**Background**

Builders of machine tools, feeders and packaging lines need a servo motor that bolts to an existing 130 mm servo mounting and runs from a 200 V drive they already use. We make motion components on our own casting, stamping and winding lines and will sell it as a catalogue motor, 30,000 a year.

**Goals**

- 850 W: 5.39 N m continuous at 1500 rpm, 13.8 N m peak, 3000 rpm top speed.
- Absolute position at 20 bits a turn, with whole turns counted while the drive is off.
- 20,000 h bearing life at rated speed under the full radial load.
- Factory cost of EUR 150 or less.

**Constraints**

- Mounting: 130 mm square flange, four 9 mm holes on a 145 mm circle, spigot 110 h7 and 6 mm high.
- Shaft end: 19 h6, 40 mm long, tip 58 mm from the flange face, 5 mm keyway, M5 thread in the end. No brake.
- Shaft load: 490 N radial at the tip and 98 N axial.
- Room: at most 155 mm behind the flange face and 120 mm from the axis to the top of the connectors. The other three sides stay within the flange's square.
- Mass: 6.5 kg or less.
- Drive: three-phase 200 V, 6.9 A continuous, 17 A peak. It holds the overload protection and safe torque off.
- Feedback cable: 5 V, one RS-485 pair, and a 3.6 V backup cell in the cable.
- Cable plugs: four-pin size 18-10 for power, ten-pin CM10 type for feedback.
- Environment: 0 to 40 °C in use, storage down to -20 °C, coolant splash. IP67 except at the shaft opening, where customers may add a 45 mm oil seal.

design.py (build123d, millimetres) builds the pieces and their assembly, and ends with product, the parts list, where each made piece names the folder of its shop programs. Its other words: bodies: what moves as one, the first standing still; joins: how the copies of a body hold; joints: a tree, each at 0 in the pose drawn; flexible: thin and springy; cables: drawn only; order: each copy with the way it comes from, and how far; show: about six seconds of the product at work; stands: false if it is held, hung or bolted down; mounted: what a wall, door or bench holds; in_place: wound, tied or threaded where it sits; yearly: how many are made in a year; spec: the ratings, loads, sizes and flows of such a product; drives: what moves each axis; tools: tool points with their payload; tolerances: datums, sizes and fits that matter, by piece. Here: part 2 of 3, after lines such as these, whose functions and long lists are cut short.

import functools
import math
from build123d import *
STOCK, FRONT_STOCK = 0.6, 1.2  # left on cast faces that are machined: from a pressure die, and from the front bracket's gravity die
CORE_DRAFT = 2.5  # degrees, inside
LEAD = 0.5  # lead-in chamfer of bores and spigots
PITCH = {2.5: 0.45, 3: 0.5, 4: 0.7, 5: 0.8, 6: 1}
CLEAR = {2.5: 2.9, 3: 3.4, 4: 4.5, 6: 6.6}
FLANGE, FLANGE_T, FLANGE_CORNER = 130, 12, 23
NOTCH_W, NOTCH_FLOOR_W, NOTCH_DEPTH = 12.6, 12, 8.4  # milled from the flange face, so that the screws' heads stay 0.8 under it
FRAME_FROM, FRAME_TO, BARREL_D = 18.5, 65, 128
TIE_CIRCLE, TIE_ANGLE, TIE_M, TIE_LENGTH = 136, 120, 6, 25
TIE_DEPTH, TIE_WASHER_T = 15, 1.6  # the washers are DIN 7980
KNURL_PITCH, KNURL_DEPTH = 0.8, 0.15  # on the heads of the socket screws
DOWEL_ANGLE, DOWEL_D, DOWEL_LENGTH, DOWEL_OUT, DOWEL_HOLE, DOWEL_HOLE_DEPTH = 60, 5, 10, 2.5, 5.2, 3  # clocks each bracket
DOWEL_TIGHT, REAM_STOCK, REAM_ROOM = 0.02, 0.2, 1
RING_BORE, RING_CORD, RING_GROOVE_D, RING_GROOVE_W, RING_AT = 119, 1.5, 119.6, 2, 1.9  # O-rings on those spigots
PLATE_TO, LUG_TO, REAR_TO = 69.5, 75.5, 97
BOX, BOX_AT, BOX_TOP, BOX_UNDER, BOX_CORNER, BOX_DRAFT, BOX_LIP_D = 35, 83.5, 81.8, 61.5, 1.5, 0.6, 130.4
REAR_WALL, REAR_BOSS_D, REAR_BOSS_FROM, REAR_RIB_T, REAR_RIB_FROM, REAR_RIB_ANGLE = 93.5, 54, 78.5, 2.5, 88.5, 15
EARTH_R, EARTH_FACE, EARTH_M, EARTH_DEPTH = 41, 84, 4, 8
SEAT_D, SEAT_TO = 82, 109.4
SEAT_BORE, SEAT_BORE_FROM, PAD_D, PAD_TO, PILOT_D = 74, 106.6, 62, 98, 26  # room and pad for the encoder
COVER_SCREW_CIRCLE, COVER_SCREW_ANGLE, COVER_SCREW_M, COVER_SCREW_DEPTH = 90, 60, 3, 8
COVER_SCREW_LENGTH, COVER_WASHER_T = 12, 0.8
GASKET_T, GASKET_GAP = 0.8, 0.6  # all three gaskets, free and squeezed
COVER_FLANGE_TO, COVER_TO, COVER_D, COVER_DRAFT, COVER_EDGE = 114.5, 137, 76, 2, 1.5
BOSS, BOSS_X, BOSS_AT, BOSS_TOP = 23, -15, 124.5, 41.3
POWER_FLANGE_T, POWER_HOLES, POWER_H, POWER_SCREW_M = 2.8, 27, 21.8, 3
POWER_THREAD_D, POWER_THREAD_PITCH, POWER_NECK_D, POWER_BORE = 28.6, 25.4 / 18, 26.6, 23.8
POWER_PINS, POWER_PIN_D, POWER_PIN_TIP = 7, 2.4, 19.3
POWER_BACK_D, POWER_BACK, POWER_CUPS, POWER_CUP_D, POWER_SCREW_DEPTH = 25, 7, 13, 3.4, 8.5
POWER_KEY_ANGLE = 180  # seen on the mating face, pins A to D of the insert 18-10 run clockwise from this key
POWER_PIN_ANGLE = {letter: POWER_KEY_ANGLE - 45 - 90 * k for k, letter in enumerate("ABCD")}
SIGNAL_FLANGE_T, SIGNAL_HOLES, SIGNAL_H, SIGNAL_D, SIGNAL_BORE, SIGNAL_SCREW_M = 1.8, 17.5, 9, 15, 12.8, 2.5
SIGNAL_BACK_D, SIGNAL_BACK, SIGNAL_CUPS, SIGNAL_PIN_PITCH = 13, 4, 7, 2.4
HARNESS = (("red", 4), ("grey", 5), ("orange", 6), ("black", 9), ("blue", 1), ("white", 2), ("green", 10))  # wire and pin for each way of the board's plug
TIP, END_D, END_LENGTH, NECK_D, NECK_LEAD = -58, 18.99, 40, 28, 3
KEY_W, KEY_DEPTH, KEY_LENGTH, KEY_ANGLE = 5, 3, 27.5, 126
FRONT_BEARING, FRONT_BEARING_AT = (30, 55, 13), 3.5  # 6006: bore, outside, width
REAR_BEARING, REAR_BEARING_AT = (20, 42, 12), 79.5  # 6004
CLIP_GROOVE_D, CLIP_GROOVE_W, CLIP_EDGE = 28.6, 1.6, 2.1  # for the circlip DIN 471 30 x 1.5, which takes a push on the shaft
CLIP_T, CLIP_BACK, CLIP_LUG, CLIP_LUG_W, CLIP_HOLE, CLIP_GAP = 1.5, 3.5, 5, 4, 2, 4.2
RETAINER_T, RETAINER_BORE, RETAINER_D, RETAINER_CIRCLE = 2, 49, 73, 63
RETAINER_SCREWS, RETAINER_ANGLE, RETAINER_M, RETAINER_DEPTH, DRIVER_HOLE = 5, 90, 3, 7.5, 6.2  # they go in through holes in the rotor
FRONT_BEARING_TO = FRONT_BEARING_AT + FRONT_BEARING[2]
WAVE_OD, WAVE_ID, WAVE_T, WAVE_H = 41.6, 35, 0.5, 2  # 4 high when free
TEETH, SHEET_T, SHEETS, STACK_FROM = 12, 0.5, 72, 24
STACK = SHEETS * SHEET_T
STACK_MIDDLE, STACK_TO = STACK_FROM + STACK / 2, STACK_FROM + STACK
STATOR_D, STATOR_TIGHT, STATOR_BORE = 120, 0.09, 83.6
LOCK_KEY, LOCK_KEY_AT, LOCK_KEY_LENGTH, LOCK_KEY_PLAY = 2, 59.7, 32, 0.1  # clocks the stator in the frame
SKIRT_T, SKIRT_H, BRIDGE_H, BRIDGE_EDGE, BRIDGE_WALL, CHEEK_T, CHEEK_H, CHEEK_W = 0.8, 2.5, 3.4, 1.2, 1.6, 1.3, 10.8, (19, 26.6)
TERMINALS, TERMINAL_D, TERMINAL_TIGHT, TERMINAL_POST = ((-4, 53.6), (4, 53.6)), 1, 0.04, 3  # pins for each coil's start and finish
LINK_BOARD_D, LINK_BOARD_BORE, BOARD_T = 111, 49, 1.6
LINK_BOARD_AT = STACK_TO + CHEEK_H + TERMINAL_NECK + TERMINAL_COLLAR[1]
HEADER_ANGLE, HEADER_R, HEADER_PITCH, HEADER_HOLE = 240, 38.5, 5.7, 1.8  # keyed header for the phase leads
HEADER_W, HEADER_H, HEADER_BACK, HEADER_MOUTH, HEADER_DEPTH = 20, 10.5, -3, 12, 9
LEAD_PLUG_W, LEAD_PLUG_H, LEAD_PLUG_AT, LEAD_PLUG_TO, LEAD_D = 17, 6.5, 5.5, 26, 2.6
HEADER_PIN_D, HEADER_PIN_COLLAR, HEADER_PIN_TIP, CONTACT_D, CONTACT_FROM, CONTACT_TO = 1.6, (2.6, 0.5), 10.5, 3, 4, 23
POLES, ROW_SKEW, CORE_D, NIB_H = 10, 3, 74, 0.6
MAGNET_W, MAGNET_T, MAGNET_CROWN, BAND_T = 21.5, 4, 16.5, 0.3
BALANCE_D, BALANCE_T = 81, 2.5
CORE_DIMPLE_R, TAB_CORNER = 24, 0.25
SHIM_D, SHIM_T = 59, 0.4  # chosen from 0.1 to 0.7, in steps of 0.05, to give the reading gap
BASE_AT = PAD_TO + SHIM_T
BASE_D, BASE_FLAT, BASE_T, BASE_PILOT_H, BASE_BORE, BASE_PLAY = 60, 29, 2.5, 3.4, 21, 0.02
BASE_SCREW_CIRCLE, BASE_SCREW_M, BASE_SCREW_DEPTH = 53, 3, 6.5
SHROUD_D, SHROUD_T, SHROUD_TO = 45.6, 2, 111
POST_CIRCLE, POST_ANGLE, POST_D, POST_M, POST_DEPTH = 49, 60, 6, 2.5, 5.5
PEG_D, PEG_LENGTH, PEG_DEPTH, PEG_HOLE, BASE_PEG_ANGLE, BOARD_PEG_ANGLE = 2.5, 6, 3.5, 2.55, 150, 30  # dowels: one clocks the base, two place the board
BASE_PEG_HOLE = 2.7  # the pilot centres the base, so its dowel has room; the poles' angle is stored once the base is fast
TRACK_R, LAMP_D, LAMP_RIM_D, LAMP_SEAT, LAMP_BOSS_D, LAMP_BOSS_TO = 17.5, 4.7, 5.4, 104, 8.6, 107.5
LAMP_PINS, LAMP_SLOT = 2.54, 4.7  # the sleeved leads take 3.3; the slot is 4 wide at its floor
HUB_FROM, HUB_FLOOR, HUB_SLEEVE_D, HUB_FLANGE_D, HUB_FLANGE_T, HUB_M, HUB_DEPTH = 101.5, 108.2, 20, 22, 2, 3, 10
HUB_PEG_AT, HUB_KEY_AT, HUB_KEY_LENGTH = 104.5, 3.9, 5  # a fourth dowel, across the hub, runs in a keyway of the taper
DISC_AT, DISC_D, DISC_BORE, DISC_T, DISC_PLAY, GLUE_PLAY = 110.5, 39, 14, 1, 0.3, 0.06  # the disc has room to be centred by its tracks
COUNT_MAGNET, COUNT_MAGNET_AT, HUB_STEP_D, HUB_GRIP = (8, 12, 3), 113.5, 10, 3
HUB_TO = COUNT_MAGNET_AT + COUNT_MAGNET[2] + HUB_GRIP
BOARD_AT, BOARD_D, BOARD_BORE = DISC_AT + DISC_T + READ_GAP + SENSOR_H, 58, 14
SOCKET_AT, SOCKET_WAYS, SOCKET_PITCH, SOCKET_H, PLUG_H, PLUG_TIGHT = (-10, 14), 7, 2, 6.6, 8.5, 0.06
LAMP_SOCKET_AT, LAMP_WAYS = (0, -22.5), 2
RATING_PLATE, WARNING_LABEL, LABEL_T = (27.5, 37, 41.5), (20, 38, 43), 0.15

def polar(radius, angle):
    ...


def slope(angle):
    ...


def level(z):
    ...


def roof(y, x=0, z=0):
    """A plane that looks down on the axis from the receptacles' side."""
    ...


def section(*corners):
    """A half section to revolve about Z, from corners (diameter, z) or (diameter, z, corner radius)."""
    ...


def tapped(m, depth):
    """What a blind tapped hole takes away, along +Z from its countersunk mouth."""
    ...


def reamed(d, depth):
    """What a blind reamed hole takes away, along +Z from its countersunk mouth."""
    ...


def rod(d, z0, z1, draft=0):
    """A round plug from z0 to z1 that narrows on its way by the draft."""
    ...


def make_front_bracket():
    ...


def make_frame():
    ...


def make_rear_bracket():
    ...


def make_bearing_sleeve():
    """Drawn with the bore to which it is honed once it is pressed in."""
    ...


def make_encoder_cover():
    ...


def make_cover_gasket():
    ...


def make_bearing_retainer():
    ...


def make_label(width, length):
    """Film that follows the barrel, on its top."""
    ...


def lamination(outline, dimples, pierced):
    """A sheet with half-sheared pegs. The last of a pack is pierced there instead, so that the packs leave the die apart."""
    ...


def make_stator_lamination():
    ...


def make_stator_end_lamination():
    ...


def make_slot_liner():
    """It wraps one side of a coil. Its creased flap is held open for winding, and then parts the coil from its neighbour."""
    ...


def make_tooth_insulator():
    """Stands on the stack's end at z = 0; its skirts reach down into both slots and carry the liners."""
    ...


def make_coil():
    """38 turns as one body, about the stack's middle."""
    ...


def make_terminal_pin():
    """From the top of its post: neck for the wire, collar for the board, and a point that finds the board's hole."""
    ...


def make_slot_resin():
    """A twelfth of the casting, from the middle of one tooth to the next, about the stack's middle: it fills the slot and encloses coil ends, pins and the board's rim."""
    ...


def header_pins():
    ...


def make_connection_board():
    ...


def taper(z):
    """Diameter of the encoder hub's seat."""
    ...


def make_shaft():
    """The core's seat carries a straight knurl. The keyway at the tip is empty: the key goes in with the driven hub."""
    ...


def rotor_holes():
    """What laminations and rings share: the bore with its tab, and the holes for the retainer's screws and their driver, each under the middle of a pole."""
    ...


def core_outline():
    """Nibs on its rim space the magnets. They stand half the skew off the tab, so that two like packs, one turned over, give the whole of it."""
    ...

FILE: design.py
def core_dimples():
    return [polar(CORE_DIMPLE_R, 90 + 360 * k / RETAINER_SCREWS) for k in range(RETAINER_SCREWS)]


def make_rotor_lamination():
    return lamination(core_outline(), core_dimples(), pierced=False)


def make_rotor_end_lamination():
    return lamination(core_outline(), core_dimples(), pierced=True)


def make_balance_ring():
    """Drawn without the dimples that are drilled when the rotor is balanced."""
    with BuildPart() as ring:
        with BuildSketch():
            Circle(BALANCE_D / 2)
            add(rotor_holes(), mode=Mode.SUBTRACT)
        extrude(amount=BALANCE_T)
    return ring.part


def make_magnet():
    with BuildPart() as magnet:
        with BuildSketch():
            with Locations((0, CORE_D / 2 + MAGNET_T - MAGNET_CROWN)):
                Circle(MAGNET_CROWN)
            Rectangle(MAGNET_W, STATOR_D, mode=Mode.INTERSECT)
            Circle(CORE_D / 2, mode=Mode.SUBTRACT)
        extrude(amount=STACK / 2)
    return magnet.part


def make_magnet_band():
    """Tape wound tight over one row: it lies on the crowns and spans the gaps."""
    with BuildPart() as band:
        with BuildSketch(mode=Mode.PRIVATE) as centres:
            RegularPolygon(CORE_D / 2 + MAGNET_T - MAGNET_CROWN, POLES, rotation=90)
        with BuildSketch():
            offset(centres.sketch, MAGNET_CROWN + BAND_T)
            offset(centres.sketch, MAGNET_CROWN, mode=Mode.SUBTRACT)
        extrude(amount=STACK / 2)
    return band.part


# ---------------------------------------------------------------- encoder

def make_gap_shim():
    with BuildPart() as shim:
        with BuildSketch():
            Circle(SHIM_D / 2)
            Circle(PILOT_D / 2 + 0.25, mode=Mode.SUBTRACT)
            with PolarLocations(BASE_SCREW_CIRCLE / 2, 3):
                Circle(CLEAR[BASE_SCREW_M] / 2, mode=Mode.SUBTRACT)
            with Locations(polar(BASE_SCREW_CIRCLE / 2, BASE_PEG_ANGLE)):
                Circle(PEG_D / 2 + 0.1, mode=Mode.SUBTRACT)
        extrude(amount=SHIM_T)
    return shim.part


@functools.cache
def base_casting():
    under, floor, nose, pilot = BASE_AT - STOCK, BASE_AT + BASE_T, BASE_AT - BASE_PILOT_H, PILOT_D + 2 * STOCK
    lean = (SHROUD_TO - floor) * 2 * slope(1.5)
    with BuildPart() as base:
        # Floor, pilot and the shroud that keeps stray light from the disc
        revolve(section((BASE_BORE, nose), (pilot - 0.2, nose), (pilot, under), (BASE_D, under), (BASE_D - 0.1, floor), (SHROUD_D, floor, 0.8), (SHROUD_D - lean, SHROUD_TO),
                        (SHROUD_D - 2 * SHROUD_T, SHROUD_TO), (SHROUD_D - 2 * SHROUD_T - lean, floor, 0.8), (BASE_BORE + 0.4, floor)), Axis.Z)
        # Three posts for the board's screws, two for its dowels
        for count, angle in ((3, POST_ANGLE), (2, BOARD_PEG_ANGLE)):
            with PolarLocations(POST_CIRCLE / 2, count, angle):
                add(rod(POST_D + 0.7, floor - 1, BOARD_AT + STOCK, 1.5))
        # Socket of the light source, with a slot for its leads
        with Locations((0, -TRACK_R)):
            add(rod(LAMP_BOSS_D + 1, floor - 1, LAMP_BOSS_TO, CORE_DRAFT))
            add(rod(LAMP_RIM_D + 0.4, LAMP_BOSS_TO, LAMP_SEAT, 1.5), mode=Mode.SUBTRACT)
        with BuildSketch(level(SHROUD_TO)):
            with Locations((0, -TRACK_R - 4)):
                SlotCenterToCenter(8, LAMP_SLOT, rotation=90)
        extrude(amount=floor - SHROUD_TO, taper=2, mode=Mode.SUBTRACT)
        split(bisect_by=roof(BASE_FLAT))  # the gate breaks off at this flat
        with PolarLocations(BASE_SCREW_CIRCLE / 2, 3):
            add(rod(CLEAR[BASE_SCREW_M] + 0.1, floor, under, 1.5), mode=Mode.SUBTRACT)
    return base.part


def make_encoder_base():
    pilot, nose = PILOT_D - BASE_PLAY, BASE_AT - BASE_PILOT_H
    with BuildPart() as base:
        add(base_casting())
        # Turned: pilot and underside. Milled from these: the posts and their holes
        revolve(section((BASE_D + 2, BASE_AT), (pilot, BASE_AT), (pilot, nose + LEAD), (pilot - 2 * LEAD, nose), (BASE_D + 2, nose)), Axis.Z, mode=Mode.SUBTRACT)
        add(rod(BASE_D, BOARD_AT, BOARD_AT + 2 * STOCK), mode=Mode.SUBTRACT)
        with Locations((0, 0, BOARD_AT)):
            with PolarLocations(POST_CIRCLE / 2, 3, POST_ANGLE):
                add(tapped(POST_M, POST_DEPTH), rotation=(180, 0, 0), mode=Mode.SUBTRACT)
            with PolarLocations(POST_CIRCLE / 2, 2, BOARD_PEG_ANGLE):
                add(reamed(PEG_D - DOWEL_TIGHT, PEG_DEPTH), rotation=(180, 0, 0), mode=Mode.SUBTRACT)
        with Locations(polar(BASE_SCREW_CIRCLE / 2, BASE_PEG_ANGLE)):
            add(rod(BASE_PEG_HOLE, BASE_AT, BASE_AT + BASE_T), mode=Mode.SUBTRACT)
    return base.part


def hub_outline():
    """The hub's outside from its nose to its mouth, as (diameter, z): grip and magnet's seat, step, the disc's pilot, flange, sleeve."""
    nose, pilot, top = COUNT_MAGNET[0] - GLUE_PLAY, DISC_BORE - DISC_PLAY, DISC_AT + DISC_T
    return [(nose - 0.6, HUB_TO), (nose, HUB_TO - 0.3), (nose, COUNT_MAGNET_AT), (HUB_STEP_D, COUNT_MAGNET_AT), (HUB_STEP_D, top), (pilot - 0.4, top), (pilot, top - 0.2), (pilot, DISC_AT),
            (HUB_FLANGE_D, DISC_AT), (HUB_FLANGE_D, DISC_AT - HUB_FLANGE_T), (HUB_SLEEVE_D, DISC_AT - HUB_FLANGE_T), (HUB_SLEEVE_D, HUB_FROM)]


def hub_bore():
    """The taper from its mouth to its floor, which stays clear of the shaft's end."""
    mouth = taper(HUB_FROM + LEAD)
    return [(mouth + 2 * LEAD, HUB_FROM), (mouth, HUB_FROM + LEAD), (taper(HUB_FLOOR), HUB_FLOOR), (CLEAR[HUB_M], HUB_FLOOR)]


def make_encoder_hub():
    with BuildPart() as hub:
        revolve(section((CLEAR[HUB_M], HUB_TO), *hub_outline(), *hub_bore()), Axis.Z)
        with Locations(roof(HUB_SLEEVE_D / 2, z=HUB_PEG_AT)):
            add(reamed(PEG_D - DOWEL_TIGHT, PEG_LENGTH), mode=Mode.SUBTRACT)
    return hub.part


def make_encoder_board():
    with BuildPart() as board:
        with BuildSketch():
            Circle(BOARD_D / 2)
            Circle(BOARD_BORE / 2, mode=Mode.SUBTRACT)
            with PolarLocations(POST_CIRCLE / 2, 3, POST_ANGLE):
                Circle((POST_M + 0.2) / 2, mode=Mode.SUBTRACT)
            with PolarLocations(POST_CIRCLE / 2, 2, BOARD_PEG_ANGLE):
                Circle(PEG_HOLE / 2, mode=Mode.SUBTRACT)
        extrude(amount=BOARD_T)
    return board.part


# ---------------------------------------------------------------- bought parts

def make_ring(bore, outside, thickness):
    with BuildPart() as ring:
        revolve(section((bore, 0), (outside, 0), (outside, thickness), (bore, thickness)), Axis.Z)
    return ring.part


def make_inner_ring(bore, outside, width):
    land, ball = bore + 0.28 * (outside - bore), 0.28 * (outside - bore)
    with BuildPart() as ring:
        revolve(section((bore, 0, 0.9), (land, 0), (land, width), (bore, width, 0.9)), Axis.Z)
        with Locations((0, 0, width / 2)):
            Torus((bore + outside) / 4, ball / 2 + 0.02, mode=Mode.SUBTRACT)
    return ring.part


def make_outer_ring(bore, outside, width):
    """Both seals, which lie a little below its faces, and the balls are drawn as part of it."""
    lip, rim, ball = bore + 0.3 * (outside - bore), bore + 0.72 * (outside - bore), 0.28 * (outside - bore)
    with BuildPart() as ring:
        revolve(section((lip, 0.3), (rim, 0.3), (rim, 0), (outside, 0, 0.9), (outside, width, 0.9), (rim, width), (rim, width - 0.3), (lip, width - 0.3),
                        (lip, width - 1.3), (rim, width - 1.3), (rim, 1.3), (lip, 1.3)), Axis.Z)
        with Locations((0, 0, width / 2)), PolarLocations((bore + outside) / 4, 10, 18):
            Sphere(ball / 2, rotation=(0, 0, 90))
    return ring.part


def make_wave_washer():
    rise = (WAVE_H - WAVE_T) / 2
    rims = [Edge.make_spline([(*polar(d / 2, a), rise + rise * math.cos(math.radians(3 * a))) for a in range(0, 360, 10)], periodic=True) for d in (WAVE_ID, WAVE_OD)]
    with BuildPart() as washer:
        extrude(Face.make_surface_from_curves(*rims), amount=WAVE_T, dir=(0, 0, 1))
    return washer.part


def make_o_ring():
    with BuildPart() as ring:
        Torus((RING_BORE + RING_CORD) / 2, RING_CORD / 2)
    return ring.part


def make_stator_key():
    with BuildPart() as key:
        Box(LOCK_KEY, LOCK_KEY, LOCK_KEY_LENGTH)
        chamfer(key.edges(), 0.15)
    return key.part


def make_dowel(d, length):
    with BuildPart() as pin:
        Cylinder(d / 2, length, align=(Align.CENTER, Align.CENTER, Align.MIN))
        chamfer(pin.edges().filter_by(GeomType.CIRCLE), d / 10)
    return pin.part


def make_circlip():
    """DIN 471, as it sits in its groove."""
    inner, across = CLIP_GROOVE_D / 2, (CLIP_GAP + CLIP_LUG_W) / 2
    with BuildPart() as clip:
        with BuildSketch() as flat:
            with Locations((0, 0.2 * CLIP_BACK)):
                Circle(inner + 0.8 * CLIP_BACK)
            with Locations((-across, -0.6 * inner), (across, -0.6 * inner)):
                Rectangle(CLIP_LUG_W, inner + CLIP_LUG, align=(Align.CENTER, Align.MAX))
            Circle(inner + CLIP_LUG, mode=Mode.INTERSECT)
            Circle(inner, mode=Mode.SUBTRACT)
            Rectangle(CLIP_GAP, inner + 2 * CLIP_LUG, align=(Align.CENTER, Align.MAX), mode=Mode.SUBTRACT)
            fillet(flat.vertices(), 0.15 * CLIP_BACK)
            down = math.sqrt((inner + CLIP_LUG - CLIP_HOLE) ** 2 - across ** 2)
            with Locations((-across, -down), (across, -down)):
                Circle(CLIP_HOLE / 2, mode=Mode.SUBTRACT)
        extrude(amount=CLIP_T)
    return clip.part


def make_cap_screw(m, length, washer=0.0):
    """ISO 4762; washer is the height of a captive spring washer, and those that have one are knurled."""
    head, key = {3: (5.5, 2.5), 6: (10, 5)}[m]
    tip, top = washer - length, washer + m
    under = [(head - 0.1, 0), (head - 0.1, washer - 0.1), (head - 1, washer - 0.1), (head - 1, washer)] if washer else []
    with BuildPart() as screw:
        revolve(section((0, tip), (0.8 * m, tip), (m, tip + 0.1 * m), (m, 0), *under, (head, washer), (head, top - 0.1 * m), (head - m / 6, top), (0, top)), Axis.Z)
        with BuildSketch(level(top)):
            RegularPolygon(key / 2, 6, major_radius=False)
        extrude(amount=-0.55 * m, mode=Mode.SUBTRACT)
        if washer:
            with BuildSketch(level(top)):
                with PolarLocations(head / 2, round(math.pi * head / KNURL_PITCH)):
                    RegularPolygon(KNURL_DEPTH, 4)
            extrude(amount=-0.85 * m, mode=Mode.SUBTRACT)
    return screw.part


def make_button_screw(m, length):
    """ISO 7380."""
    with BuildPart() as screw:
        revolve(section((0, -length), (0.8 * m, -length), (m, 0.1 * m - length), (m, 0), (1.9 * m, 0), (1.9 * m, 0.1 * m), (1.5 * m, 0.42 * m, m / 2), (0.85 * m, 0.55 * m), (0, 0.55 * m)), Axis.Z)
        with BuildSketch(level(0.55 * m)):
            RegularPolygon(0.625 * m / 2, 6, major_radius=False)
        extrude(amount=-0.33 * m, mode=Mode.SUBTRACT)
    return screw.part


def make_pan_screw(m, length, washers=0.0):
    """ISO 7045; or, with the lower head of JIS B 1188, over a captive plain washer and split spring washer of that height."""
    head, high = ({3: (5.5, 2), 4: (7, 2.6)} if washers else {2.5: (5, 2.1), 3: (5.6, 2.4)})[m]
    top = washers + high
    under = [(head + 0.8, 0), (head + 0.8, 0.5), (head - 0.2, 0.5), (head - 0.2, washers - 0.1), (m + 1, washers - 0.1), (m + 1, washers)] if washers else []
    with BuildPart() as screw:
        revolve(section((0, washers - length), (0.76 * m, washers - length), (m, washers + 0.12 * m - length), (m, 0), *under, (head, washers), (head, top, 0.55 * high), (0, top)), Axis.Z)
        for turn in (0, 90):
            with BuildSketch(level(top)):
                Rectangle(0.55 * head, 0.16 * head, rotation=turn)
            extrude(amount=-0.5 * high, taper=10, mode=Mode.SUBTRACT)
        if washers:
            with BuildSketch(level(0.5)):
                with Locations((head / 2, 0)):
                    Rectangle(head - m - 1, 0.4)
            extrude(amount=washers - 0.6, mode=Mode.SUBTRACT)
    return screw.part


def make_square_flange(side, thickness, bore, holes, m):
    """The outline that a receptacle's flange shares with its gasket."""
    with BuildPart() as flange:
        with BuildSketch():
            RectangleRounded(side, side, (side - holes) / 2 - 0.5)
            Circle(bore / 2, mode=Mode.SUBTRACT)
            with GridLocations(holes, holes, 2, 2):
                Circle(CLEAR[m] / 2, mode=Mode.SUBTRACT)
        extrude(amount=thickness)
    return flange.part


def power_pin_at(letter):
    return polar(POWER_PINS / math.sqrt(2), POWER_PIN_ANGLE[letter])


def make_power_shell():
    """The coupling thread is drawn as ten rings."""
    root, first = POWER_THREAD_D - 1.5, POWER_FLANGE_T + 2.6
    crests = [(d, first + (k + f) * POWER_THREAD_PITCH) for k in range(11) for d, f in ((root, 0), (POWER_THREAD_D, 0.4), (POWER_THREAD_D, 0.55))][:-3]
    last = first + 10 * POWER_THREAD_PITCH
    with BuildPart() as shell:
        add(make_square_flange(BOX, POWER_FLANGE_T, POWER_BORE, POWER_HOLES, POWER_SCREW_M))
        revolve(section((POWER_BORE, 0), (POWER_BORE - 1.8, 0), (POWER_BORE - 1.8, -POWER_BACK), (POWER_BACK_D, -POWER_BACK), (POWER_BACK_D, 0), (root, 0), *crests, (root, last),
                        (POWER_NECK_D, last + 0.5), (POWER_NECK_D, POWER_H, 0.4), (POWER_BORE, POWER_H, 0.3)), Axis.Z)
        with BuildSketch(level(POWER_FLANGE_T + 2)):  # key
            with PolarLocations(POWER_BORE / 2, 1, POWER_KEY_ANGLE):
                SlotOverall(2.8, 2.4)
        extrude(amount=POWER_H - POWER_FLANGE_T - 3.5)
        with BuildSketch(level(-POWER_BACK)):  # the strap that earths the shell from pin D
            pin = power_pin_at("D")
            SlotCenterPoint(polar(POWER_BACK_D / 3 - 0.5, POWER_PIN_ANGLE["D"]), pin, POWER_CUP_D + 1)
            Circle(POWER_BACK_D / 2, mode=Mode.INTERSECT)
            with Locations(pin):
                Circle(POWER_CUP_D / 2, mode=Mode.SUBTRACT)
        extrude(amount=-0.5)
    return shell.part


def make_power_insert():
    with BuildPart() as insert:
        revolve(section((0, -POWER_BACK), (POWER_BORE - 1.8, -POWER_BACK), (POWER_BORE - 1.8, 0), (POWER_BORE, 0), (POWER_BORE, POWER_FLANGE_T + 2), (0, POWER_FLANGE_T + 2)), Axis.Z)
        with GridLocations(POWER_PINS, POWER_PINS, 2, 2):
            add(rod(POWER_PIN_D, -POWER_BACK, POWER_H), mode=Mode.SUBTRACT)
    return insert.part


def make_power_pin():
    with BuildPart() as pin:
        revolve(section((0, -POWER_CUPS), (POWER_CUP_D, -POWER_CUPS), (POWER_CUP_D, -POWER_BACK), (POWER_PIN_D, -POWER_BACK), (POWER_PIN_D, POWER_PIN_TIP, 1.1), (0, POWER_PIN_TIP)), Axis.Z)
    return pin.part


def signal_pins():
    """Pins 1 to 10: three, four and three in a row."""
    return [((k - (n - 1) / 2) * SIGNAL_PIN_PITCH, row * SIGNAL_PIN_PITCH) for row, n in ((-1, 3), (0, 4), (1, 3)) for k in range(n)]


def make_signal_shell():
    with BuildPart() as shell:
        add(make_square_flange(BOSS, SIGNAL_FLANGE_T, SIGNAL_BORE, SIGNAL_HOLES, SIGNAL_SCREW_M))
        revolve(section((SIGNAL_BORE, 0), (SIGNAL_BORE - 1.8, 0), (SIGNAL_BORE - 1.8, -SIGNAL_BACK), (SIGNAL_BACK_D, -SIGNAL_BACK), (SIGNAL_BACK_D, 0), (SIGNAL_D, 0),
                        (SIGNAL_D, SIGNAL_H), (SIGNAL_BORE, SIGNAL_H)), Axis.Z)
        with BuildSketch(level(SIGNAL_H)):  # two catches for the plug's lock ring
            Circle(SIGNAL_D / 2 + 0.9)
            Rectangle(2 * SIGNAL_D, 9, rotation=20, mode=Mode.INTERSECT)
            Circle(SIGNAL_BORE / 2, mode=Mode.SUBTRACT)
        extrude(amount=-3)
    return shell.part


def make_signal_insert():
    with BuildPart() as insert:
        revolve(section((0, -SIGNAL_BACK), (SIGNAL_BORE - 1.8, -SIGNAL_BACK), (SIGNAL_BORE - 1.8, 0), (SIGNAL_BORE, 0), (SIGNAL_BORE, 3), (0, 3)), Axis.Z)
        with Locations(*signal_pins()):
            add(rod(1, -SIGNAL_BACK, 3), mode=Mode.SUBTRACT)
    return insert.part


def make_signal_pin():
    with BuildPart() as pin:
        revolve(section((0, -SIGNAL_CUPS), (1.4, -SIGNAL_CUPS), (1.4, -SIGNAL_BACK), (1, -SIGNAL_BACK), (1, SIGNAL_H - 2.5, 0.4), (0, SIGNAL_H - 2.5)), Axis.Z)
    return pin.part


def make_earth_terminal():
    with BuildPart() as terminal:
        with BuildSketch():
            Circle(4.25)
            Rectangle(7.6, 3.4, align=(Align.MIN, Align.CENTER))
            Circle(2.15, mode=Mode.SUBTRACT)
        extrude(amount=0.8)
        with BuildSketch(Plane.YZ.offset(7)):
            with Locations((0, 2)):
                Circle(2)
                Circle(1.3, mode=Mode.SUBTRACT)
        extrude(amount=5)
    return terminal.part


def lead_plug_section(play):
    """Across the phase plug; one cut corner keys it."""
    with BuildSketch(Plane.XZ) as outline:
        with Locations((0, LEAD_PLUG_AT)):
            Rectangle(LEAD_PLUG_W + play, LEAD_PLUG_H + play)
        chamfer(outline.vertices().sort_by_distance((LEAD_PLUG_W, 0, 0))[0], 1.5)
    return outline.sketch


@functools.cache
def make_header_pin():
    """Its tail fills the board's hole, its collar sits on the pad, and its tip points toward +Y."""
    with BuildPart() as pin:
        with BuildLine(Plane.YZ) as way:
            FilletPolyline((0, -BOARD_T), (0, LEAD_PLUG_AT), (HEADER_PIN_TIP, LEAD_PLUG_AT), radius=HEADER_PIN_D)
        with BuildSketch(level(-BOARD_T)):
            Circle(HEADER_PIN_D / 2)
        sweep(path=way.line)
        chamfer(pin.faces().sort_by(Axis.Y)[-1].edges(), LEAD)
        add(rod(HEADER_PIN_COLLAR[0], 0, HEADER_PIN_COLLAR[1]))
    return pin.part


@functools.cache
def make_plug_contact():
    """A spring socket for the header's pin, with the lead crimped in its rear end."""
    with BuildPart() as contact:
        with BuildSketch(roof(CONTACT_TO, z=LEAD_PLUG_AT)):
            Circle(CONTACT_D / 2)
        extrude(amount=CONTACT_TO - CONTACT_FROM)
        with BuildSketch(roof(HEADER_PIN_TIP + 1, z=LEAD_PLUG_AT)):
            Circle(HEADER_PIN_D / 2)
        extrude(amount=HEADER_PIN_TIP, mode=Mode.SUBTRACT)
    return contact.part

def make_phase_header():
    """Stands on the board with its pins on the X axis and its mouth toward +Y."""
    with BuildPart() as header:
        with Locations((0, HEADER_BACK, 0)):
            Box(HEADER_W, HEADER_MOUTH - HEADER_BACK, HEADER_H, align=(Align.CENTER, Align.MIN, Align.MIN))
        extrude(Pos(0, HEADER_MOUTH) * lead_plug_section(0.2), amount=HEADER_DEPTH, dir=(0, -1, 0), mode=Mode.SUBTRACT)
        with BuildSketch(Plane.YZ):  # catch
            Polygon((HEADER_MOUTH - 3, HEADER_H), (HEADER_MOUTH - 1, HEADER_H), (HEADER_MOUTH - 3, HEADER_H + 0.7), align=None)
        extrude(amount=2, both=True)
        with GridLocations(HEADER_PITCH, 0, 3, 1):
            add(make_header_pin(), mode=Mode.SUBTRACT)
    return header.part


def make_phase_plug():
    nose, hook, lever, top = HEADER_MOUTH - HEADER_DEPTH, HEADER_MOUTH - 3.05, HEADER_H + 0.9, LEAD_PLUG_AT + LEAD_PLUG_H / 2
    with BuildPart() as plug:
        extrude(Pos(0, nose) * lead_plug_section(0), amount=LEAD_PLUG_TO - nose, dir=(0, 1, 0))
        with BuildSketch(Plane.YZ):  # latch
            Polygon((hook - 2, lever + 1), (hook - 2, lever), (hook - 0.7, HEADER_H + 0.1), (hook, HEADER_H + 0.1), (hook, lever), (LEAD_PLUG_TO - 7, lever), (LEAD_PLUG_TO - 7, top),
                    (LEAD_PLUG_TO - 6, top), (LEAD_PLUG_TO - 6, lever), (LEAD_PLUG_TO - 1, lever), (LEAD_PLUG_TO - 1, lever + 1), align=None)
        extrude(amount=2.5, both=True)
        with BuildSketch(roof(LEAD_PLUG_TO, z=LEAD_PLUG_AT)), GridLocations(HEADER_PITCH, 0, 3, 1):  # ways for the contacts
            Circle(CONTACT_D / 2)
        extrude(amount=LEAD_PLUG_TO, mode=Mode.SUBTRACT)
    return plug.part


def make_light_source():
    with BuildPart() as lamp:
        revolve(section((0, 0), (LAMP_RIM_D, 0), (LAMP_RIM_D, 0.4), (LAMP_D, 0.4), (LAMP_D, 4), (4, 4), (4, 5.5, 1.4), (0, 5.5)), Axis.Z)
    return lamp.part


def make_socket(ways):
    """JST PH, top entry; the slot in its wall keys the plug."""
    length = SOCKET_PITCH * (ways + 1)
    with BuildPart() as socket:
        Box(length + SOCKET_PITCH, 5, SOCKET_H, align=(Align.CENTER, Align.CENTER, Align.MIN))
        with BuildSketch(level(SOCKET_H)):
            Rectangle(length - 1.2, 3.8)
            Rectangle(length - 4, 3, align=(Align.CENTER, Align.MAX))
        extrude(amount=2 - SOCKET_H, mode=Mode.SUBTRACT)
    return socket.part


def make_plug(ways):
    length = SOCKET_PITCH * (ways + 1)
    with BuildPart() as plug:
        with BuildSketch(level(2)):
            Rectangle(length - 1.2, 3.8 + PLUG_TIGHT)
            Rectangle(length - 4.2, 2.5, align=(Align.CENTER, Align.MAX))
        extrude(amount=SOCKET_H - 2)
        with BuildSketch(level(SOCKET_H)):
            Rectangle(length, 4.6)
        extrude(amount=PLUG_H - SOCKET_H)
    return plug.part


def make_harness_socket():
    return make_socket(SOCKET_WAYS)


def make_harness_plug():
    return make_plug(SOCKET_WAYS)


def make_light_socket():
    return make_socket(LAMP_WAYS)


def make_light_plug():
    return make_plug(LAMP_WAYS)


# ---------------------------------------------------------------- assembly

MOTOR = Location(Plane((0, 0, FLANGE / 2), x_dir=(0, -1, 0), z_dir=(-1, 0, 0)))  # the motor lies on its side, shaft toward +x
FORWARD = Rot(0, 180, 0)
POWER = MOTOR * Pos(0, BOX_TOP + GASKET_GAP, BOX_AT) * Rot(-90, 0, 0)
SIGNAL = MOTOR * Pos(BOSS_X, BOSS_TOP + GASKET_GAP, BOSS_AT) * Rot(-90, 0, 0)
HEADER = MOTOR * Pos(*polar(HEADER_R, HEADER_ANGLE), LINK_BOARD_AT + BOARD_T) * Rot(0, 0, HEADER_ANGLE + 180)
ROTOR = MOTOR * Rot(0, 0, KEY_ANGLE - 90)
GASKET_SUNK = (GASKET_T - GASKET_GAP) / 2


def at(z, turn=0, radius=0):
    return MOTOR * Rot(0, 0, turn) * Pos(radius, 0, z)


def circle_of(count, diameter, start, z):
    return [at(z, start + 360 * k / count, diameter / 2) for k in range(count)]


def square_of(side):
    return [(x * side / 2, y * side / 2) for x in (-1, 1) for y in (-1, 1)]


if __name__ == "__main__":
    teeth = [360 * k / TEETH for k in range(TEETH)]
    rows = [(STACK_FROM, KEY_ANGLE - 90 - ROW_SKEW / 2), (STACK_MIDDLE, KEY_ANGLE - 90 + ROW_SKEW / 2)]
    packs = [ROTOR * Pos(0, 0, STACK_MIDDLE) * side for side in (FORWARD, Location())]
    stator_lamination, stator_end, rotor_lamination, rotor_end = make_stator_lamination(), make_stator_end_lamination(), make_rotor_lamination(), make_rotor_end_lamination()
    liner, insulator, coil, magnet, band, balance_ring = make_slot_liner(), make_tooth_insulator(), make_coil(), make_magnet(), make_magnet_band(), make_balance_ring()
    tie_screw, dowel, peg, o_ring = make_cap_screw(TIE_M, TIE_LENGTH, TIE_WASHER_T), make_dowel(DOWEL_D, DOWEL_LENGTH), make_dowel(PEG_D, PEG_LENGTH), make_o_ring()
    cover_screw, base_screw, small_screw = make_cap_screw(COVER_SCREW_M, COVER_SCREW_LENGTH, COVER_WASHER_T), make_pan_screw(BASE_SCREW_M, 8), make_pan_screw(SIGNAL_SCREW_M, 6)
    retainer_screw, power_screw = make_button_screw(RETAINER_M, 8), make_pan_screw(POWER_SCREW_M, 12, washers=1.2)
    power_pin, signal_pin, terminal_pin, resin = make_power_pin(), make_signal_pin(), make_terminal_pin(), make_slot_resin()
    header_pin, contact = make_header_pin(), make_plug_contact()
    assembly = Compound(children=[
        MOTOR * make_front_bracket(),  # Front bracket-1
        MOTOR * make_frame(),  # Frame-1
        MOTOR * make_rear_bracket(),  # Rear bracket-1
        MOTOR * make_encoder_cover(),  # Encoder cover-1
        at(SEAT_TO - GASKET_SUNK) * make_cover_gasket(),  # Cover gasket-1
        *[place * cover_screw for place in circle_of(4, COVER_SCREW_CIRCLE, COVER_SCREW_ANGLE, COVER_FLANGE_TO)],  # Cover screw
        *[at(z) * o_ring for z in (FRAME_FROM + RING_AT, FRAME_TO - RING_AT)],  # O-ring
        *[at(z, DOWEL_ANGLE, TIE_CIRCLE / 2) * dowel for z in (FRAME_FROM - DOWEL_OUT, FRAME_TO + DOWEL_OUT - DOWEL_LENGTH)],  # Dowel
        *[place * FORWARD * tie_screw for place in circle_of(4, TIE_CIRCLE, TIE_ANGLE, NOTCH_DEPTH)],  # Bracket screw
        *[place * tie_screw for place in circle_of(4, TIE_CIRCLE, TIE_ANGLE, LUG_TO)],  # Bracket screw
        at(RATING_PLATE[2]) * make_label(*RATING_PLATE[:2]),  # Rating plate-1
        at(WARNING_LABEL[2], 90) * make_label(*WARNING_LABEL[:2]),  # Warning label-1
        *[at(STACK_FROM + k * SHEET_T, turn) * stator_lamination for turn in teeth for k in range(SHEETS - 1)],  # Stator lamination
        *[at(STACK_TO - SHEET_T, turn) * stator_end for turn in teeth],  # Stator end lamination
        *[at(STACK_MIDDLE, turn) * side * liner for turn in teeth for side in (Location(), FORWARD)],  # Slot liner
        *[place * insulator for turn in teeth for place in (at(STACK_FROM, turn) * FORWARD, at(STACK_TO, turn))],  # Tooth insulator
        *[at(STACK_TO + CHEEK_H, turn) * Pos(x, y) * terminal_pin for turn in teeth for x, y in TERMINALS],  # Terminal pin
        *[at(STACK_MIDDLE, turn) * coil for turn in teeth],  # Coil
        *[at(STACK_MIDDLE, turn + 180 / TEETH) * resin for turn in teeth],  # Slot resin
        at(STACK_MIDDLE, 0, LOCK_KEY_AT) * make_stator_key(),  # Stator key-1
        at(LINK_BOARD_AT) * make_connection_board(),  # Connection board-1
        HEADER * make_phase_header(),  # Phase header-1
        *[HEADER * Pos(k * HEADER_PITCH, 0) * header_pin for k in (-1, 0, 1)],  # Header pin
        HEADER * make_phase_plug(),  # Phase plug-1
        *[HEADER * Pos(k * HEADER_PITCH, 0) * contact for k in (-1, 0, 1)],  # Plug contact
        ROTOR * make_shaft(),  # Shaft-1
        *[pack * Pos(0, 0, k * SHEET_T) * rotor_lamination for pack in packs for k in range(SHEETS // 2 - 1)],  # Rotor lamination
        *[pack * Pos(0, 0, STACK / 2 - SHEET_T) * rotor_end for pack in packs],  # Rotor end lamination
        *[ROTOR * Pos(0, 0, z) * balance_ring for z in (STACK_FROM - BALANCE_T, STACK_TO)],  # Balance ring
        *[at(z, turn + 360 * k / POLES) * magnet for z, turn in rows for k in range(POLES)],  # Magnet
        *[at(z, turn) * band for z, turn in rows],  # Magnet band
        at(FRONT_BEARING_AT) * make_inner_ring(*FRONT_BEARING),  # Front bearing inner ring-1
        at(FRONT_BEARING_AT) * make_outer_ring(*FRONT_BEARING),  # Front bearing outer ring-1
        at(FRONT_BEARING_AT - CLIP_T) * make_circlip(),  # Circlip-1
        at(FRONT_BEARING_TO) * make_bearing_retainer(),  # Bearing retainer-1
        *[place * retainer_screw for place in circle_of(RETAINER_SCREWS, RETAINER_CIRCLE, RETAINER_ANGLE, FRONT_BEARING_TO + RETAINER_T)],  # Retainer screw
        at(REAR_BEARING_AT) * make_inner_ring(*REAR_BEARING),  # Rear bearing inner ring-1
        at(REAR_BEARING_AT) * make_outer_ring(*REAR_BEARING),  # Rear bearing outer ring-1
        MOTOR * make_bearing_sleeve(),  # Bearing sleeve-1
        at(REAR_WALL - WAVE_H) * make_wave_washer(),  # Wave washer-1
        at(EARTH_FACE, 0, EARTH_R) * FORWARD * Rot(0, 0, 90) * make_earth_terminal(),  # Earth terminal-1
        at(EARTH_FACE - 0.8, 0, EARTH_R) * FORWARD * make_pan_screw(EARTH_M, 8, washers=1.6),  # Earth screw-1
        POWER * Pos(0, 0, -GASKET_GAP - GASKET_SUNK) * make_square_flange(BOX, GASKET_T, POWER_BACK_D + 0.4, POWER_HOLES, POWER_SCREW_M),  # Power gasket-1
        POWER * make_power_shell(),  # Power receptacle shell-1
        POWER * make_power_insert(),  # Power receptacle insert-1
        *[POWER * Pos(x, y) * power_pin for x, y in square_of(POWER_PINS)],  # Power pin
        *[POWER * Pos(x, y, POWER_FLANGE_T) * power_screw for x, y in square_of(POWER_HOLES)],  # Power screw
        at(PAD_TO) * make_gap_shim(),  # Gap shim-1
        MOTOR * make_encoder_base(),  # Encoder base-1
        at(PAD_TO - PEG_DEPTH, BASE_PEG_ANGLE, BASE_SCREW_CIRCLE / 2) * peg,  # Encoder dowel-1
        *[place * peg for place in circle_of(2, POST_CIRCLE, BOARD_PEG_ANGLE, BOARD_AT - PEG_DEPTH)],  # Encoder dowel
        ROTOR * Location(roof(HUB_SLEEVE_D / 2, z=HUB_PEG_AT)) * peg,  # Encoder dowel-4
        *[place * base_screw for place in circle_of(3, BASE_SCREW_CIRCLE, 0, BASE_AT + BASE_T)],  # Base screw
        at(LAMP_SEAT, -90, TRACK_R) * make_light_source(),  # Light source-1
        ROTOR * make_encoder_hub(),  # Encoder hub-1
        at(DISC_AT) * make_ring(DISC_BORE, DISC_D, DISC_T),  # Code disc-1
        at(COUNT_MAGNET_AT) * make_ring(*COUNT_MAGNET),  # Turn magnet-1
        at(HUB_TO) * make_cap_screw(HUB_M, 20),  # Hub screw-1
        at(BOARD_AT) * make_encoder_board(),  # Encoder board-1
        *[place * small_screw for place in circle_of(3, POST_CIRCLE, POST_ANGLE, BOARD_AT + BOARD_T)],  # Small screw
        MOTOR * Pos(*SOCKET_AT, BOARD_AT + BOARD_T) * make_harness_socket(),  # Harness socket-1
        MOTOR * Pos(*SOCKET_AT, BOARD_AT + BOARD_T) * make_harness_plug(),  # Harness plug-1
        MOTOR * Pos(*LAMP_SOCKET_AT, BOARD_AT + BOARD_T) * make_light_socket(),  # Light socket-1
        MOTOR * Pos(*LAMP_SOCKET_AT, BOARD_AT + BOARD_T) * make_light_plug(),  # Light plug-1
        SIGNAL * Pos(0, 0, -GASKET_GAP - GASKET_SUNK) * make_square_flange(BOSS, GASKET_T, SIGNAL_BACK_D + 0.4, SIGNAL_HOLES, SIGNAL_SCREW_M),  # Encoder gasket-1
        SIGNAL * make_signal_shell(),  # Encoder receptacle shell-1
        SIGNAL * make_signal_insert(),  # Encoder receptacle insert-1
        *[SIGNAL * Pos(x, y) * signal_pin for x, y in signal_pins()],  # Encoder pin
        *[SIGNAL * Pos(x, y, SIGNAL_FLANGE_T) * small_screw for x, y in square_of(SIGNAL_HOLES)],  # Small screw
    ])


def copies(name, first, last):
    return [f"{name}-{k}" for k in range(first, last + 1)]


def put(names, way=None, travel=20):
    """A step of the order; way is the side that the copies come from."""
    step = {"put": [names] if isinstance(names, str) else names}
    return {**step, "from": way, "travel": travel} if way else step


def thread(m, length):
    return [{"male": True, "d": m, "pitch": PITCH[m], "from": [0, 0, 0], "to": [0, 0, -length]}]


def band(drawn, limits):
    """A fit's limits, as deviations from the size that is drawn."""
    return [round(limit - drawn, 3) for limit in limits]


def outward(angle):
    x, y = polar(1, angle)
    return [0, -x, y]


def wire(d, colour, *points):
    """A lead through points (place, direction), both in the motor's coordinates."""
    through = [["housing", [round(n, 2) for n in (-z, -x, FLANGE / 2 + y)], [round(n, 3) for n in (-w, -u, v)]] for (x, y, z), (u, v, w) in points]
    return {"d": d, "finish": f"{colour} plastic", "through": through}


def round_at(radius, angle, z, way, out=0.0, aft=0.0):
    """A point of a lead that runs round the axis, rising in angle if way is 1; out and aft lean it."""
    (x, y), (u, v) = polar(1, angle), polar(way, angle + 90)
    return (radius * x, radius * y, z), (u + out * x, v + out * y, aft)


def up_to_cup(letter):
    x, y = power_pin_at(letter)
    return ((x, POWER_CUP_Y - 9, BOX_AT - y), UP), ((x, POWER_CUP_Y, BOX_AT - y), UP)


def phase_lead(colour, k, lane, z, letter):
    """From way k of the plug, a quarter turn round the bracket's room, and up into the box to the pin of that letter."""
    (x, y), (u, v), low = header_pins()[k], polar(1, HEADER_ANGLE - 90), LINK_BOARD_AT + BOARD_T + LEAD_PLUG_AT
    return wire(LEAD_D, colour, *[((x + u * out, y + v * out, low), (u, v, 0)) for out in (CONTACT_TO, LEAD_PLUG_TO)], round_at(lane + 2, 185, low, -1, -0.1),
                round_at(lane, 155, (low + z) / 2, -1, aft=(z - low) / 50), round_at(lane, 125, z, -1), *up_to_cup(letter))


def earth_lead():
    """It passes behind the phase leads, and rises between two ribs to pin D."""
    return wire(LEAD_D, "green", ((EARTH_R, 12, EARTH_FACE - 2), UP), round_at(43, 35, EARTH_FACE, 1, -0.1, 0.15), round_at(38, 65, BOX_AT + PIN - 1, 1, aft=0.05),
                ((-PIN, 49, BOX_AT + PIN + 1.5), UP), *up_to_cup("D"))


def harness_wire(colour, k, cup):
    """One loop: long enough to be plugged in with the cover tipped open beside the board, and too short to reach the turning hub."""
    x, y, bend = SOCKET_AT[0] + SOCKET_PITCH * (k - SOCKET_WAYS // 2), SOCKET_AT[1], 3.3
    fold, low, end = y - 4, PLUG_TOP + bend, (BOSS_X + cup[0], BOSS_AT - cup[1])
    return wire(1, colour, ((x, y, PLUG_TOP), AFT), ((x, y - bend, low), DOWN), ((x, fold, low), DOWN), ((x, fold - bend, low + bend), AFT), ((x, fold, low + 2 * bend), UP),
                ((end[0], SIGNAL_CUP_Y - 5, end[1]), UP), ((end[0], SIGNAL_CUP_Y, end[1]), UP))


def light_lead(colour, side):
    """Sleeved from the can, out through the base's slot, round the board's edge and down into its plug."""
    x, x_plug, y, edge, bend = side * LAMP_PINS / 2, side * SOCKET_PITCH / 2, LAMP_SOCKET_AT[1], -BOARD_D / 2 - 2, 2.4
    low = LAMP_SEAT - bend
    return wire(0.8, colour, ((x, -TRACK_R, LAMP_SEAT), FORE), ((x, -TRACK_R - bend, low), DOWN), ((x, edge + bend, low), DOWN), ((x, edge, low + bend), AFT), ((x_plug, edge, PLUG_TOP), AFT),
                ((x_plug, (edge + y) / 2, PLUG_TOP + (y - edge) / 2), UP), ((x_plug, y, PLUG_TOP), FORE))


def pack(name, sheets, k):
    """The sheets of one pack, the pierced one last."""
    return [*copies(f"{name} lamination", k * (sheets - 1) + 1, (k + 1) * (sheets - 1)), f"{name} end lamination-{k + 1}"]


def pack_steps(sheets, way):
    return [put(sheets[0]), *[put(sheet, way, 5) for sheet in sheets[1:]]]


def tooth_steps(k):
    turn = 360 * k / TEETH
    return [*pack_steps(TOOTH_PACKS[k], REAR), put(f"Tooth insulator-{2 * k + 1}", FRONT), put(f"Tooth insulator-{2 * k + 2}", REAR), put(copies("Terminal pin", 2 * k + 1, 2 * k + 2), REAR),
            put(f"Slot liner-{2 * k + 1}", outward(turn)), put(f"Slot liner-{2 * k + 2}", outward(turn + 180)), {"put": [f"Coil-{k + 1}"], "in_place": "wound"}]


FRONT, REAR, ABOVE = [1, 0, 0], [-1, 0, 0], [0, 0, 1]
UP, DOWN, AFT, FORE = (0, 1, 0), (0, -1, 0), (0, 0, 1), (0, 0, -1)
TOOTH_PACKS, CORE_PACKS = [pack("Stator", SHEETS, k) for k in range(TEETH)], [pack("Rotor", SHEETS // 2, k) for k in (0, 1)]
CORE, MIDDLES = CORE_PACKS[0] + CORE_PACKS[1], [sheets[SHEETS // 2] for sheets in TOOTH_PACKS]
POWER_UNIT = {"bought": "sealed receptacle CE05-2A18-10PD, IP67, 4 pins, 500 V 23 A, earth pin bonded to the shell"}
HEADER_UNIT = {"bought": "keyed board header, side entry, 3 ways, 5.7 pitch, 600 V 23 A"}
PLUG_UNIT = {"bought": "latching crimp plug, 3 ways, 5.7 pitch, 600 V 23 A"}
SIGNAL_UNIT = {"bought": "sealed receptacle CM10-R10P, IP67, 10 pins, 100 V 3 A"}
POWER_CUP_Y, SIGNAL_CUP_Y = BOX_TOP + GASKET_GAP - POWER_CUPS, BOSS_TOP + GASKET_GAP - SIGNAL_CUPS
PIN, PLUG_TOP = POWER_PINS / 2, BOARD_AT + BOARD_T + PLUG_H

product = {
    "name": "AC servo motor, 130 mm flange, 850 W",
    "yearly": 30000,
    "pieces": {
        # The front bracket's flange face and spigot stay bright
        # That bracket is poured in a gravity die, because the shop's pressure dies take walls of 7 and its flange is 12
        "Front bracket": {"folder": "front_bracket", "material": "aluminium A356", "finish": "black paint"},
        "Frame": {"folder": "frame", "material": "aluminium 6063-T6", "finish": "black paint"},
        "Rear bracket": {"folder": "rear_bracket", "material": "aluminium A380", "finish": "black paint"},
        "Encoder cover": {"folder": "encoder_cover", "material": "aluminium A380", "finish": "black paint"},
        "Cover gasket": {"folder": "cover_gasket", "material": "rubber NBR", "finish": "black rubber"},
        "Bearing retainer": {"folder": "bearing_retainer", "material": "steel DC01", "finish": "zinc steel"},
        "Bearing sleeve": {"folder": "bearing_sleeve", "material": "steel C45", "finish": "bright steel"},
        "Stator lamination": {"folder": "stator_lamination", "material": "electrical steel M400-50A", "finish": "steel"},
        "Stator end lamination": {"folder": "stator_end_lamination", "material": "electrical steel M400-50A", "finish": "steel"},
        "Slot liner": {"folder": "slot_liner", "material": "PET", "finish": "white plastic"},
        "Tooth insulator": {"folder": "tooth_insulator", "material": "PPS-GF40", "finish": "#d9cfb4 plastic"},
        "Connection board": {"folder": "connection_board", "material": "FR4", "finish": "green"},
        "Shaft": {"folder": "shaft", "material": "steel C45", "finish": "bright steel"},
        "Rotor lamination": {"folder": "rotor_lamination", "material": "electrical steel M400-50A", "finish": "steel"},
        "Rotor end lamination": {"folder": "rotor_end_lamination", "material": "electrical steel M400-50A", "finish": "steel"},
        "Balance ring": {"folder": "balance_ring", "material": "stainless steel 304", "finish": "stainless steel"},
        "Gap shim": {"folder": "gap_shim", "material": "stainless steel 304", "finish": "stainless steel"},
        "Encoder base": {"folder": "encoder_base", "material": "aluminium A380", "finish": "aluminium"},
        "Encoder hub": {"folder": "encoder_hub", "material": "aluminium 6061-T6", "finish": "aluminium"},
        "Encoder board": {"folder": "encoder_board", "material": "FR4", "finish": "green"},
        # Wire, resin and tape are bought by weight or length, and are wound or poured in place.
        "Slot resin": {"bought": "heat-conducting epoxy potting resin, 1 W/m K, class F", "material": "epoxy", "finish": "black plastic", "grams": 12},
        "Coil": {"bought": "enamelled copper winding wire 0.95 mm, class F, 38 turns", "material": "copper", "finish": "copper", "grams": 31},
        "Terminal pin": {"bought": "collared solder pin 1.0 x 8.3, pointed", "material": "brass, tinned", "finish": "tin", "grams": 0.06},
        "Phase header": {**HEADER_UNIT, "material": "PA6-GF30 V0", "finish": "black plastic", "grams": 2.6},
        "Header pin": {**HEADER_UNIT, "material": "brass, tinned", "finish": "tin", "grams": 0.3},
        "Phase plug": {**PLUG_UNIT, "material": "PA6", "finish": "white plastic", "grams": 2.4},
        "Plug contact": {**PLUG_UNIT, "material": "brass, tinned", "finish": "tin", "grams": 0.8},
        "Magnet band": {"bought": "glass-fibre banding tape 18 x 0.3 with epoxy", "material": "glass fibre", "finish": "#c9b877 plastic", "grams": 2.6},
        "Magnet": {"bought": "arc magnet NdFeB N48SH 21.5 x 18 x 4, nickel plated", "material": "neodymium magnet", "finish": "nickel", "grams": 9.4},  # north and south outward in turn
        "Stator key": {"bought": "key steel DIN 6880, 2 x 2 x 32", "material": "steel C45", "finish": "bright steel", "grams": 1},
        "Front bearing inner ring": {"bought": "ball bearing 6006-2RS C3, 30 x 55 x 13", "material": "bearing steel", "finish": "bright steel", "grams": 36},
        "Front bearing outer ring": {"bought": "ball bearing 6006-2RS C3, 30 x 55 x 13", "material": "bearing steel", "finish": "steel", "grams": 80},
        "Rear bearing inner ring": {"bought": "ball bearing 6004-2RS C3, 20 x 42 x 12", "material": "bearing steel", "finish": "bright steel", "grams": 21},
        "Rear bearing outer ring": {"bought": "ball bearing 6004-2RS C3, 20 x 42 x 12", "material": "bearing steel", "finish": "steel", "grams": 48},
        "Circlip": {"bought": "shaft circlip DIN 471 30 x 1.5, groove 28.6 x 1.6", "material": "spring steel", "finish": "blackened spring steel", "grams": 3.2, "flexible": True},
        "Wave washer": {"bought": "wave spring washer for bearing 6004, 41.6 x 35 x 0.5, 75 N", "material": "spring steel", "finish": "bright steel", "grams": 1.6, "flexible": True},
        "O-ring": {"bought": "ORING 119x1.5", "material": "rubber NBR"},
        "Dowel": {"bought": "ISO2338 5x10"},
        "Encoder dowel": {"bought": "ISO2338 2.5x6"},
        # The bracket screws take 4.5 N m. Screws without a spring washer go in with thread-locker.
        "Bracket screw": {"bought": "socket head screw M6 x 25 with captive spring washer DIN 7980", "material": "steel", "finish": "blackened steel", "grams": 8.2,
                          "threads": thread(TIE_M, TIE_LENGTH - TIE_WASHER_T)},
        "Cover screw": {"bought": "socket head screw M3 x 12 with captive spring washer", "material": "steel", "finish": "blackened steel", "grams": 1.1,
                        "threads": thread(COVER_SCREW_M, COVER_SCREW_LENGTH - COVER_WASHER_T)},
        "Hub screw": {"bought": "ISO4762 M3x20", "finish": "stainless steel"},
        "Retainer screw": {"bought": "ISO7380 M3x8", "finish": "zinc steel"},
        "Base screw": {"bought": "ISO7045 M3x8", "finish": "zinc steel"},
        "Small screw": {"bought": "ISO7045 M2.5x6", "finish": "zinc steel"},
        "Power screw": {"bought": "pan head screw M3 x 12 with captive spring and plain washers", "material": "steel", "finish": "zinc steel", "grams": 1.2,
                        "threads": thread(POWER_SCREW_M, 10.8)},
        "Earth screw": {"bought": "pan head screw M4 x 8 with captive spring and plain washers", "material": "steel", "finish": "zinc steel", "grams": 2.2,
                        "threads": thread(EARTH_M, 6.4)},
        "Earth terminal": {"bought": "bare crimp ring terminal M4, 2 mm2", "material": "copper, tinned", "finish": "tin", "grams": 0.7},
        "Power receptacle shell": {**POWER_UNIT, "material": "aluminium", "finish": "black paint", "grams": 20},
        "Power receptacle insert": {**POWER_UNIT, "material": "PBT with silicone seals", "finish": "black plastic", "grams": 8},
        "Power pin": {**POWER_UNIT, "material": "brass, silver plated", "finish": "silver", "grams": 1.4},
        "Power gasket": {"bought": "flange gasket for receptacle size 18, 0.8 thick", "material": "rubber NBR", "finish": "black rubber", "grams": 0.7},
        "Encoder receptacle shell": {**SIGNAL_UNIT, "material": "zinc", "finish": "black paint", "grams": 9},
        "Encoder receptacle insert": {**SIGNAL_UNIT, "material": "PBT", "finish": "black plastic", "grams": 1},
        "Encoder pin": {**SIGNAL_UNIT, "material": "brass, gold plated", "finish": "gold", "grams": 0.1},
        "Encoder gasket": {"bought": "flange gasket for receptacle CM10, 0.8 thick", "material": "rubber NBR", "finish": "black rubber", "grams": 0.3},
        "Code disc": {"bought": "glass code disc 39 x 14 x 1, three nonius tracks, 1024 lines", "material": "glass", "finish": "clear", "grams": 2.6},
        "Turn magnet": {"bought": "ring magnet 12 x 8 x 3, magnetised across, neodymium", "material": "neodymium magnet", "finish": "nickel", "grams": 1.4},
        "Light source": {"bought": "infrared LED 850 nm with collimating lens, TO-46 with isolated can, 1.5 V 50 mA", "material": "steel and glass", "finish": "gold", "grams": 0.3},
        "Harness socket": {"bought": "board header JST B7B-PH-SM4-TB, 7 ways, 2 A", "material": "PA6", "finish": "#e08a3c plastic", "grams": 0.5},
        "Harness plug": {"bought": "crimp plug JST PHR-7, 7 ways, 2 A", "material": "PA6", "finish": "white plastic", "grams": 0.4},
        "Light socket": {"bought": "board header JST B2B-PH-SM4-TB, 2 ways, 2 A", "material": "PA6", "finish": "#e08a3c plastic", "grams": 0.2},
        "Light plug": {"bought": "crimp plug JST PHR-2, 2 ways, 2 A", "material": "PA6", "finish": "white plastic", "grams": 0.1},
        "Rating plate": {"bought": "self-adhesive polyester label 37 x 28", "material": "PET", "finish": "white plastic", "grams": 0.2},
        "Warning label": {"bought": "self-adhesive polyester label 38 x 20", "material": "PET", "finish": "white plastic", "grams": 0.2},
    },
    "bodies": {
        "housing": ["Front bracket-1"],
        "rotor": ["Shaft-1", *CORE, *copies("Balance ring", 1, 2), *copies("Magnet", 1, 2 * POLES), *copies("Magnet band", 1, 2), "Front bearing inner ring-1",
                  "Circlip-1", "Rear bearing inner ring-1", "Encoder hub-1", "Encoder dowel-4", "Code disc-1", "Turn magnet-1", "Hub screw-1"],
    },
    "joins": [
        # The sheets are pressed into each other in the die. The teeth are laser-welded into a ring, the frame is shrunk on and bonded, and the resin bonds the winding and its board.
        *[[a, b, "press"] for sheets in TOOTH_PACKS + CORE_PACKS for a, b in zip(sheets, sheets[1:])],
        *[[MIDDLES[k - 1], MIDDLES[k], "weld"] for k in range(TEETH)],
        *[[sheet, "Frame-1", "glue"] for sheet in MIDDLES],
        *[[f"Tooth insulator-{2 * k + n}", TOOTH_PACKS[k][end], "glue"] for k in range(TEETH) for n, end in ((1, 0), (2, -1))],
        *[[f"Slot liner-{2 * k + n}", f"Coil-{k + 1}", "glue"] for k in range(TEETH) for n in (1, 2)],
        *[[f"Coil-{k + 1}", f"Tooth insulator-{2 * k + 1}", "glue"] for k in range(TEETH)],
        *[[f"Slot resin-{k + 1}", f"Coil-{k + 1}", "glue"] for k in range(TEETH)],
        ["Stator key-1", "Frame-1", "glue"],
        *[[f"Terminal pin-{2 * k + n}", other, how] for k in range(TEETH) for n in (1, 2)
          for other, how in ((f"Tooth insulator-{2 * k + 2}", "press"), (f"Coil-{k + 1}", "solder"), ("Connection board-1", "solder"))],
        *[[pin, "Connection board-1", "solder"] for pin in copies("Header pin", 1, 3)], ["Phase plug-1", "Phase header-1", "snap"],
        *[[ring, "Shaft-1", "press"] for ring in (*CORE, "Balance ring-1", "Balance ring-2", "Front bearing inner ring-1", "Rear bearing inner ring-1")],
        ["Circlip-1", "Shaft-1", "snap"], ["Bearing sleeve-1", "Rear bracket-1", "press"],
        *[[f"Magnet-{row * POLES + k + 1}", CORE_PACKS[row][SHEETS // 4], "glue"] for row in (0, 1) for k in range(POLES)],
        *[[f"Magnet band-{row + 1}", f"Magnet-{row * POLES + 1}", "glue"] for row in (0, 1)],
        ["Dowel-1", "Frame-1", "press"], ["Dowel-2", "Frame-1", "press"],
        *[[f"Encoder dowel-{k}", piece, "press"] for k, piece in enumerate(("Rear bracket-1", "Encoder base-1", "Encoder base-1", "Encoder hub-1"), 1)],
        ["Code disc-1", "Encoder hub-1", "glue"], ["Turn magnet-1", "Encoder hub-1", "glue"], ["Light source-1", "Encoder base-1", "glue"],
        ["Harness socket-1", "Encoder board-1", "solder"], ["Light socket-1", "Encoder board-1", "solder"],
        ["Harness plug-1", "Harness socket-1", "press"], ["Light plug-1", "Light socket-1", "press"],  # friction locks, which a hand pulls apart
        ["Rating plate-1", "Frame-1", "glue"], ["Warning label-1", "Frame-1", "glue"],
    ],
    "joints": [{"name": "shaft", "type": "hinge", "on": "housing", "moves": "rotor", "at": [0, 0, FLANGE / 2], "axis": FRONT}],
    # With the magnets at 90 C, 152 turns a phase give 0.87 N m an ampere. Less 5% for the ends and the skew, and 0.1 N m of drag, that is 5.6 N m at 6.9 A
    # and 13.9 N m at 17 A
    "drives": [{"joint": "shaft", "by": ["Coil-1", "Magnet-1"], "rated": 5.39, "peak": 13.8, "speed": 18000, "brake": False}],
    "tools": [{"on": "Shaft-1", "at": [-TIP, 0, FLANGE / 2], "payload_kg": 50}],
    # Rails, all from the separate drive:
    #   three-phase 200 V, 6.9 A rated, 17 A peak: power pins A, B, C -> sleeved cups -> 2 mm2 leads -> phase plug -> connection board -> twelve coils in star
    #     A is U (red), B is V (white), C is W (blue); in that sequence the shaft turns anticlockwise, seen from the load
    #   earth: power pin D -> the receptacle's shell, and -> 2 mm2 lead -> ring terminal on the rear bracket
    #   5 V 0.15 A (encoder pins 4, 9), and 3.6 V from the backup cell (6, 5) -> harness -> encoder board, which answers on the RS-485 pair (1, 2)
    #   screen: encoder pin 10 -> green lead -> the board's three screw pads -> encoder base -> shim -> rear bracket
    #   light source: up to 25 mA, regulated by the sensor, through its two-way plug
    # There is no brake, fan, fuse or stop button: the drive limits the current, and its safe-torque-off input cuts the phases.
    "cables": [
        phase_lead("red", 2, 49, BOX_AT - PIN, "A"),
        phase_lead("white", 0, 40, BOX_AT - PIN, "B"),
        phase_lead("blue", 1, 44.5, BOX_AT - 2, "C"),
        earth_lead(),
        *[harness_wire(colour, k, signal_pins()[pin - 1]) for k, (colour, pin) in enumerate(HARNESS)],
        light_lead("orange", -1), light_lead("brown", 1),
    ],
    "order": [
        # Each pack leaves its die as one, counted off by measured height: a tooth is 36 +- 0.25 long, in a room of 36.8.
        *[{"group": f"tooth {k + 1}", "steps": tooth_steps(k)} for k in range(TEETH)],
        *[{"group": f"pack {k + 1}", "steps": pack_steps(sheets, way)} for k, (sheets, way) in enumerate(zip(CORE_PACKS, (FRONT, REAR)))],

        {"group": "link board", "steps": [put("Connection board-1"), put(["Phase header-1", *copies("Header pin", 1, 3)], REAR)]},
        # The wound teeth close on a mandrel all at once and are welded there
        {"group": "winding", "steps": [put("@tooth 1"), *[put(f"@tooth {k + 1}", REAR, 70) for k in range(1, TEETH)], put("@link board", REAR)]},
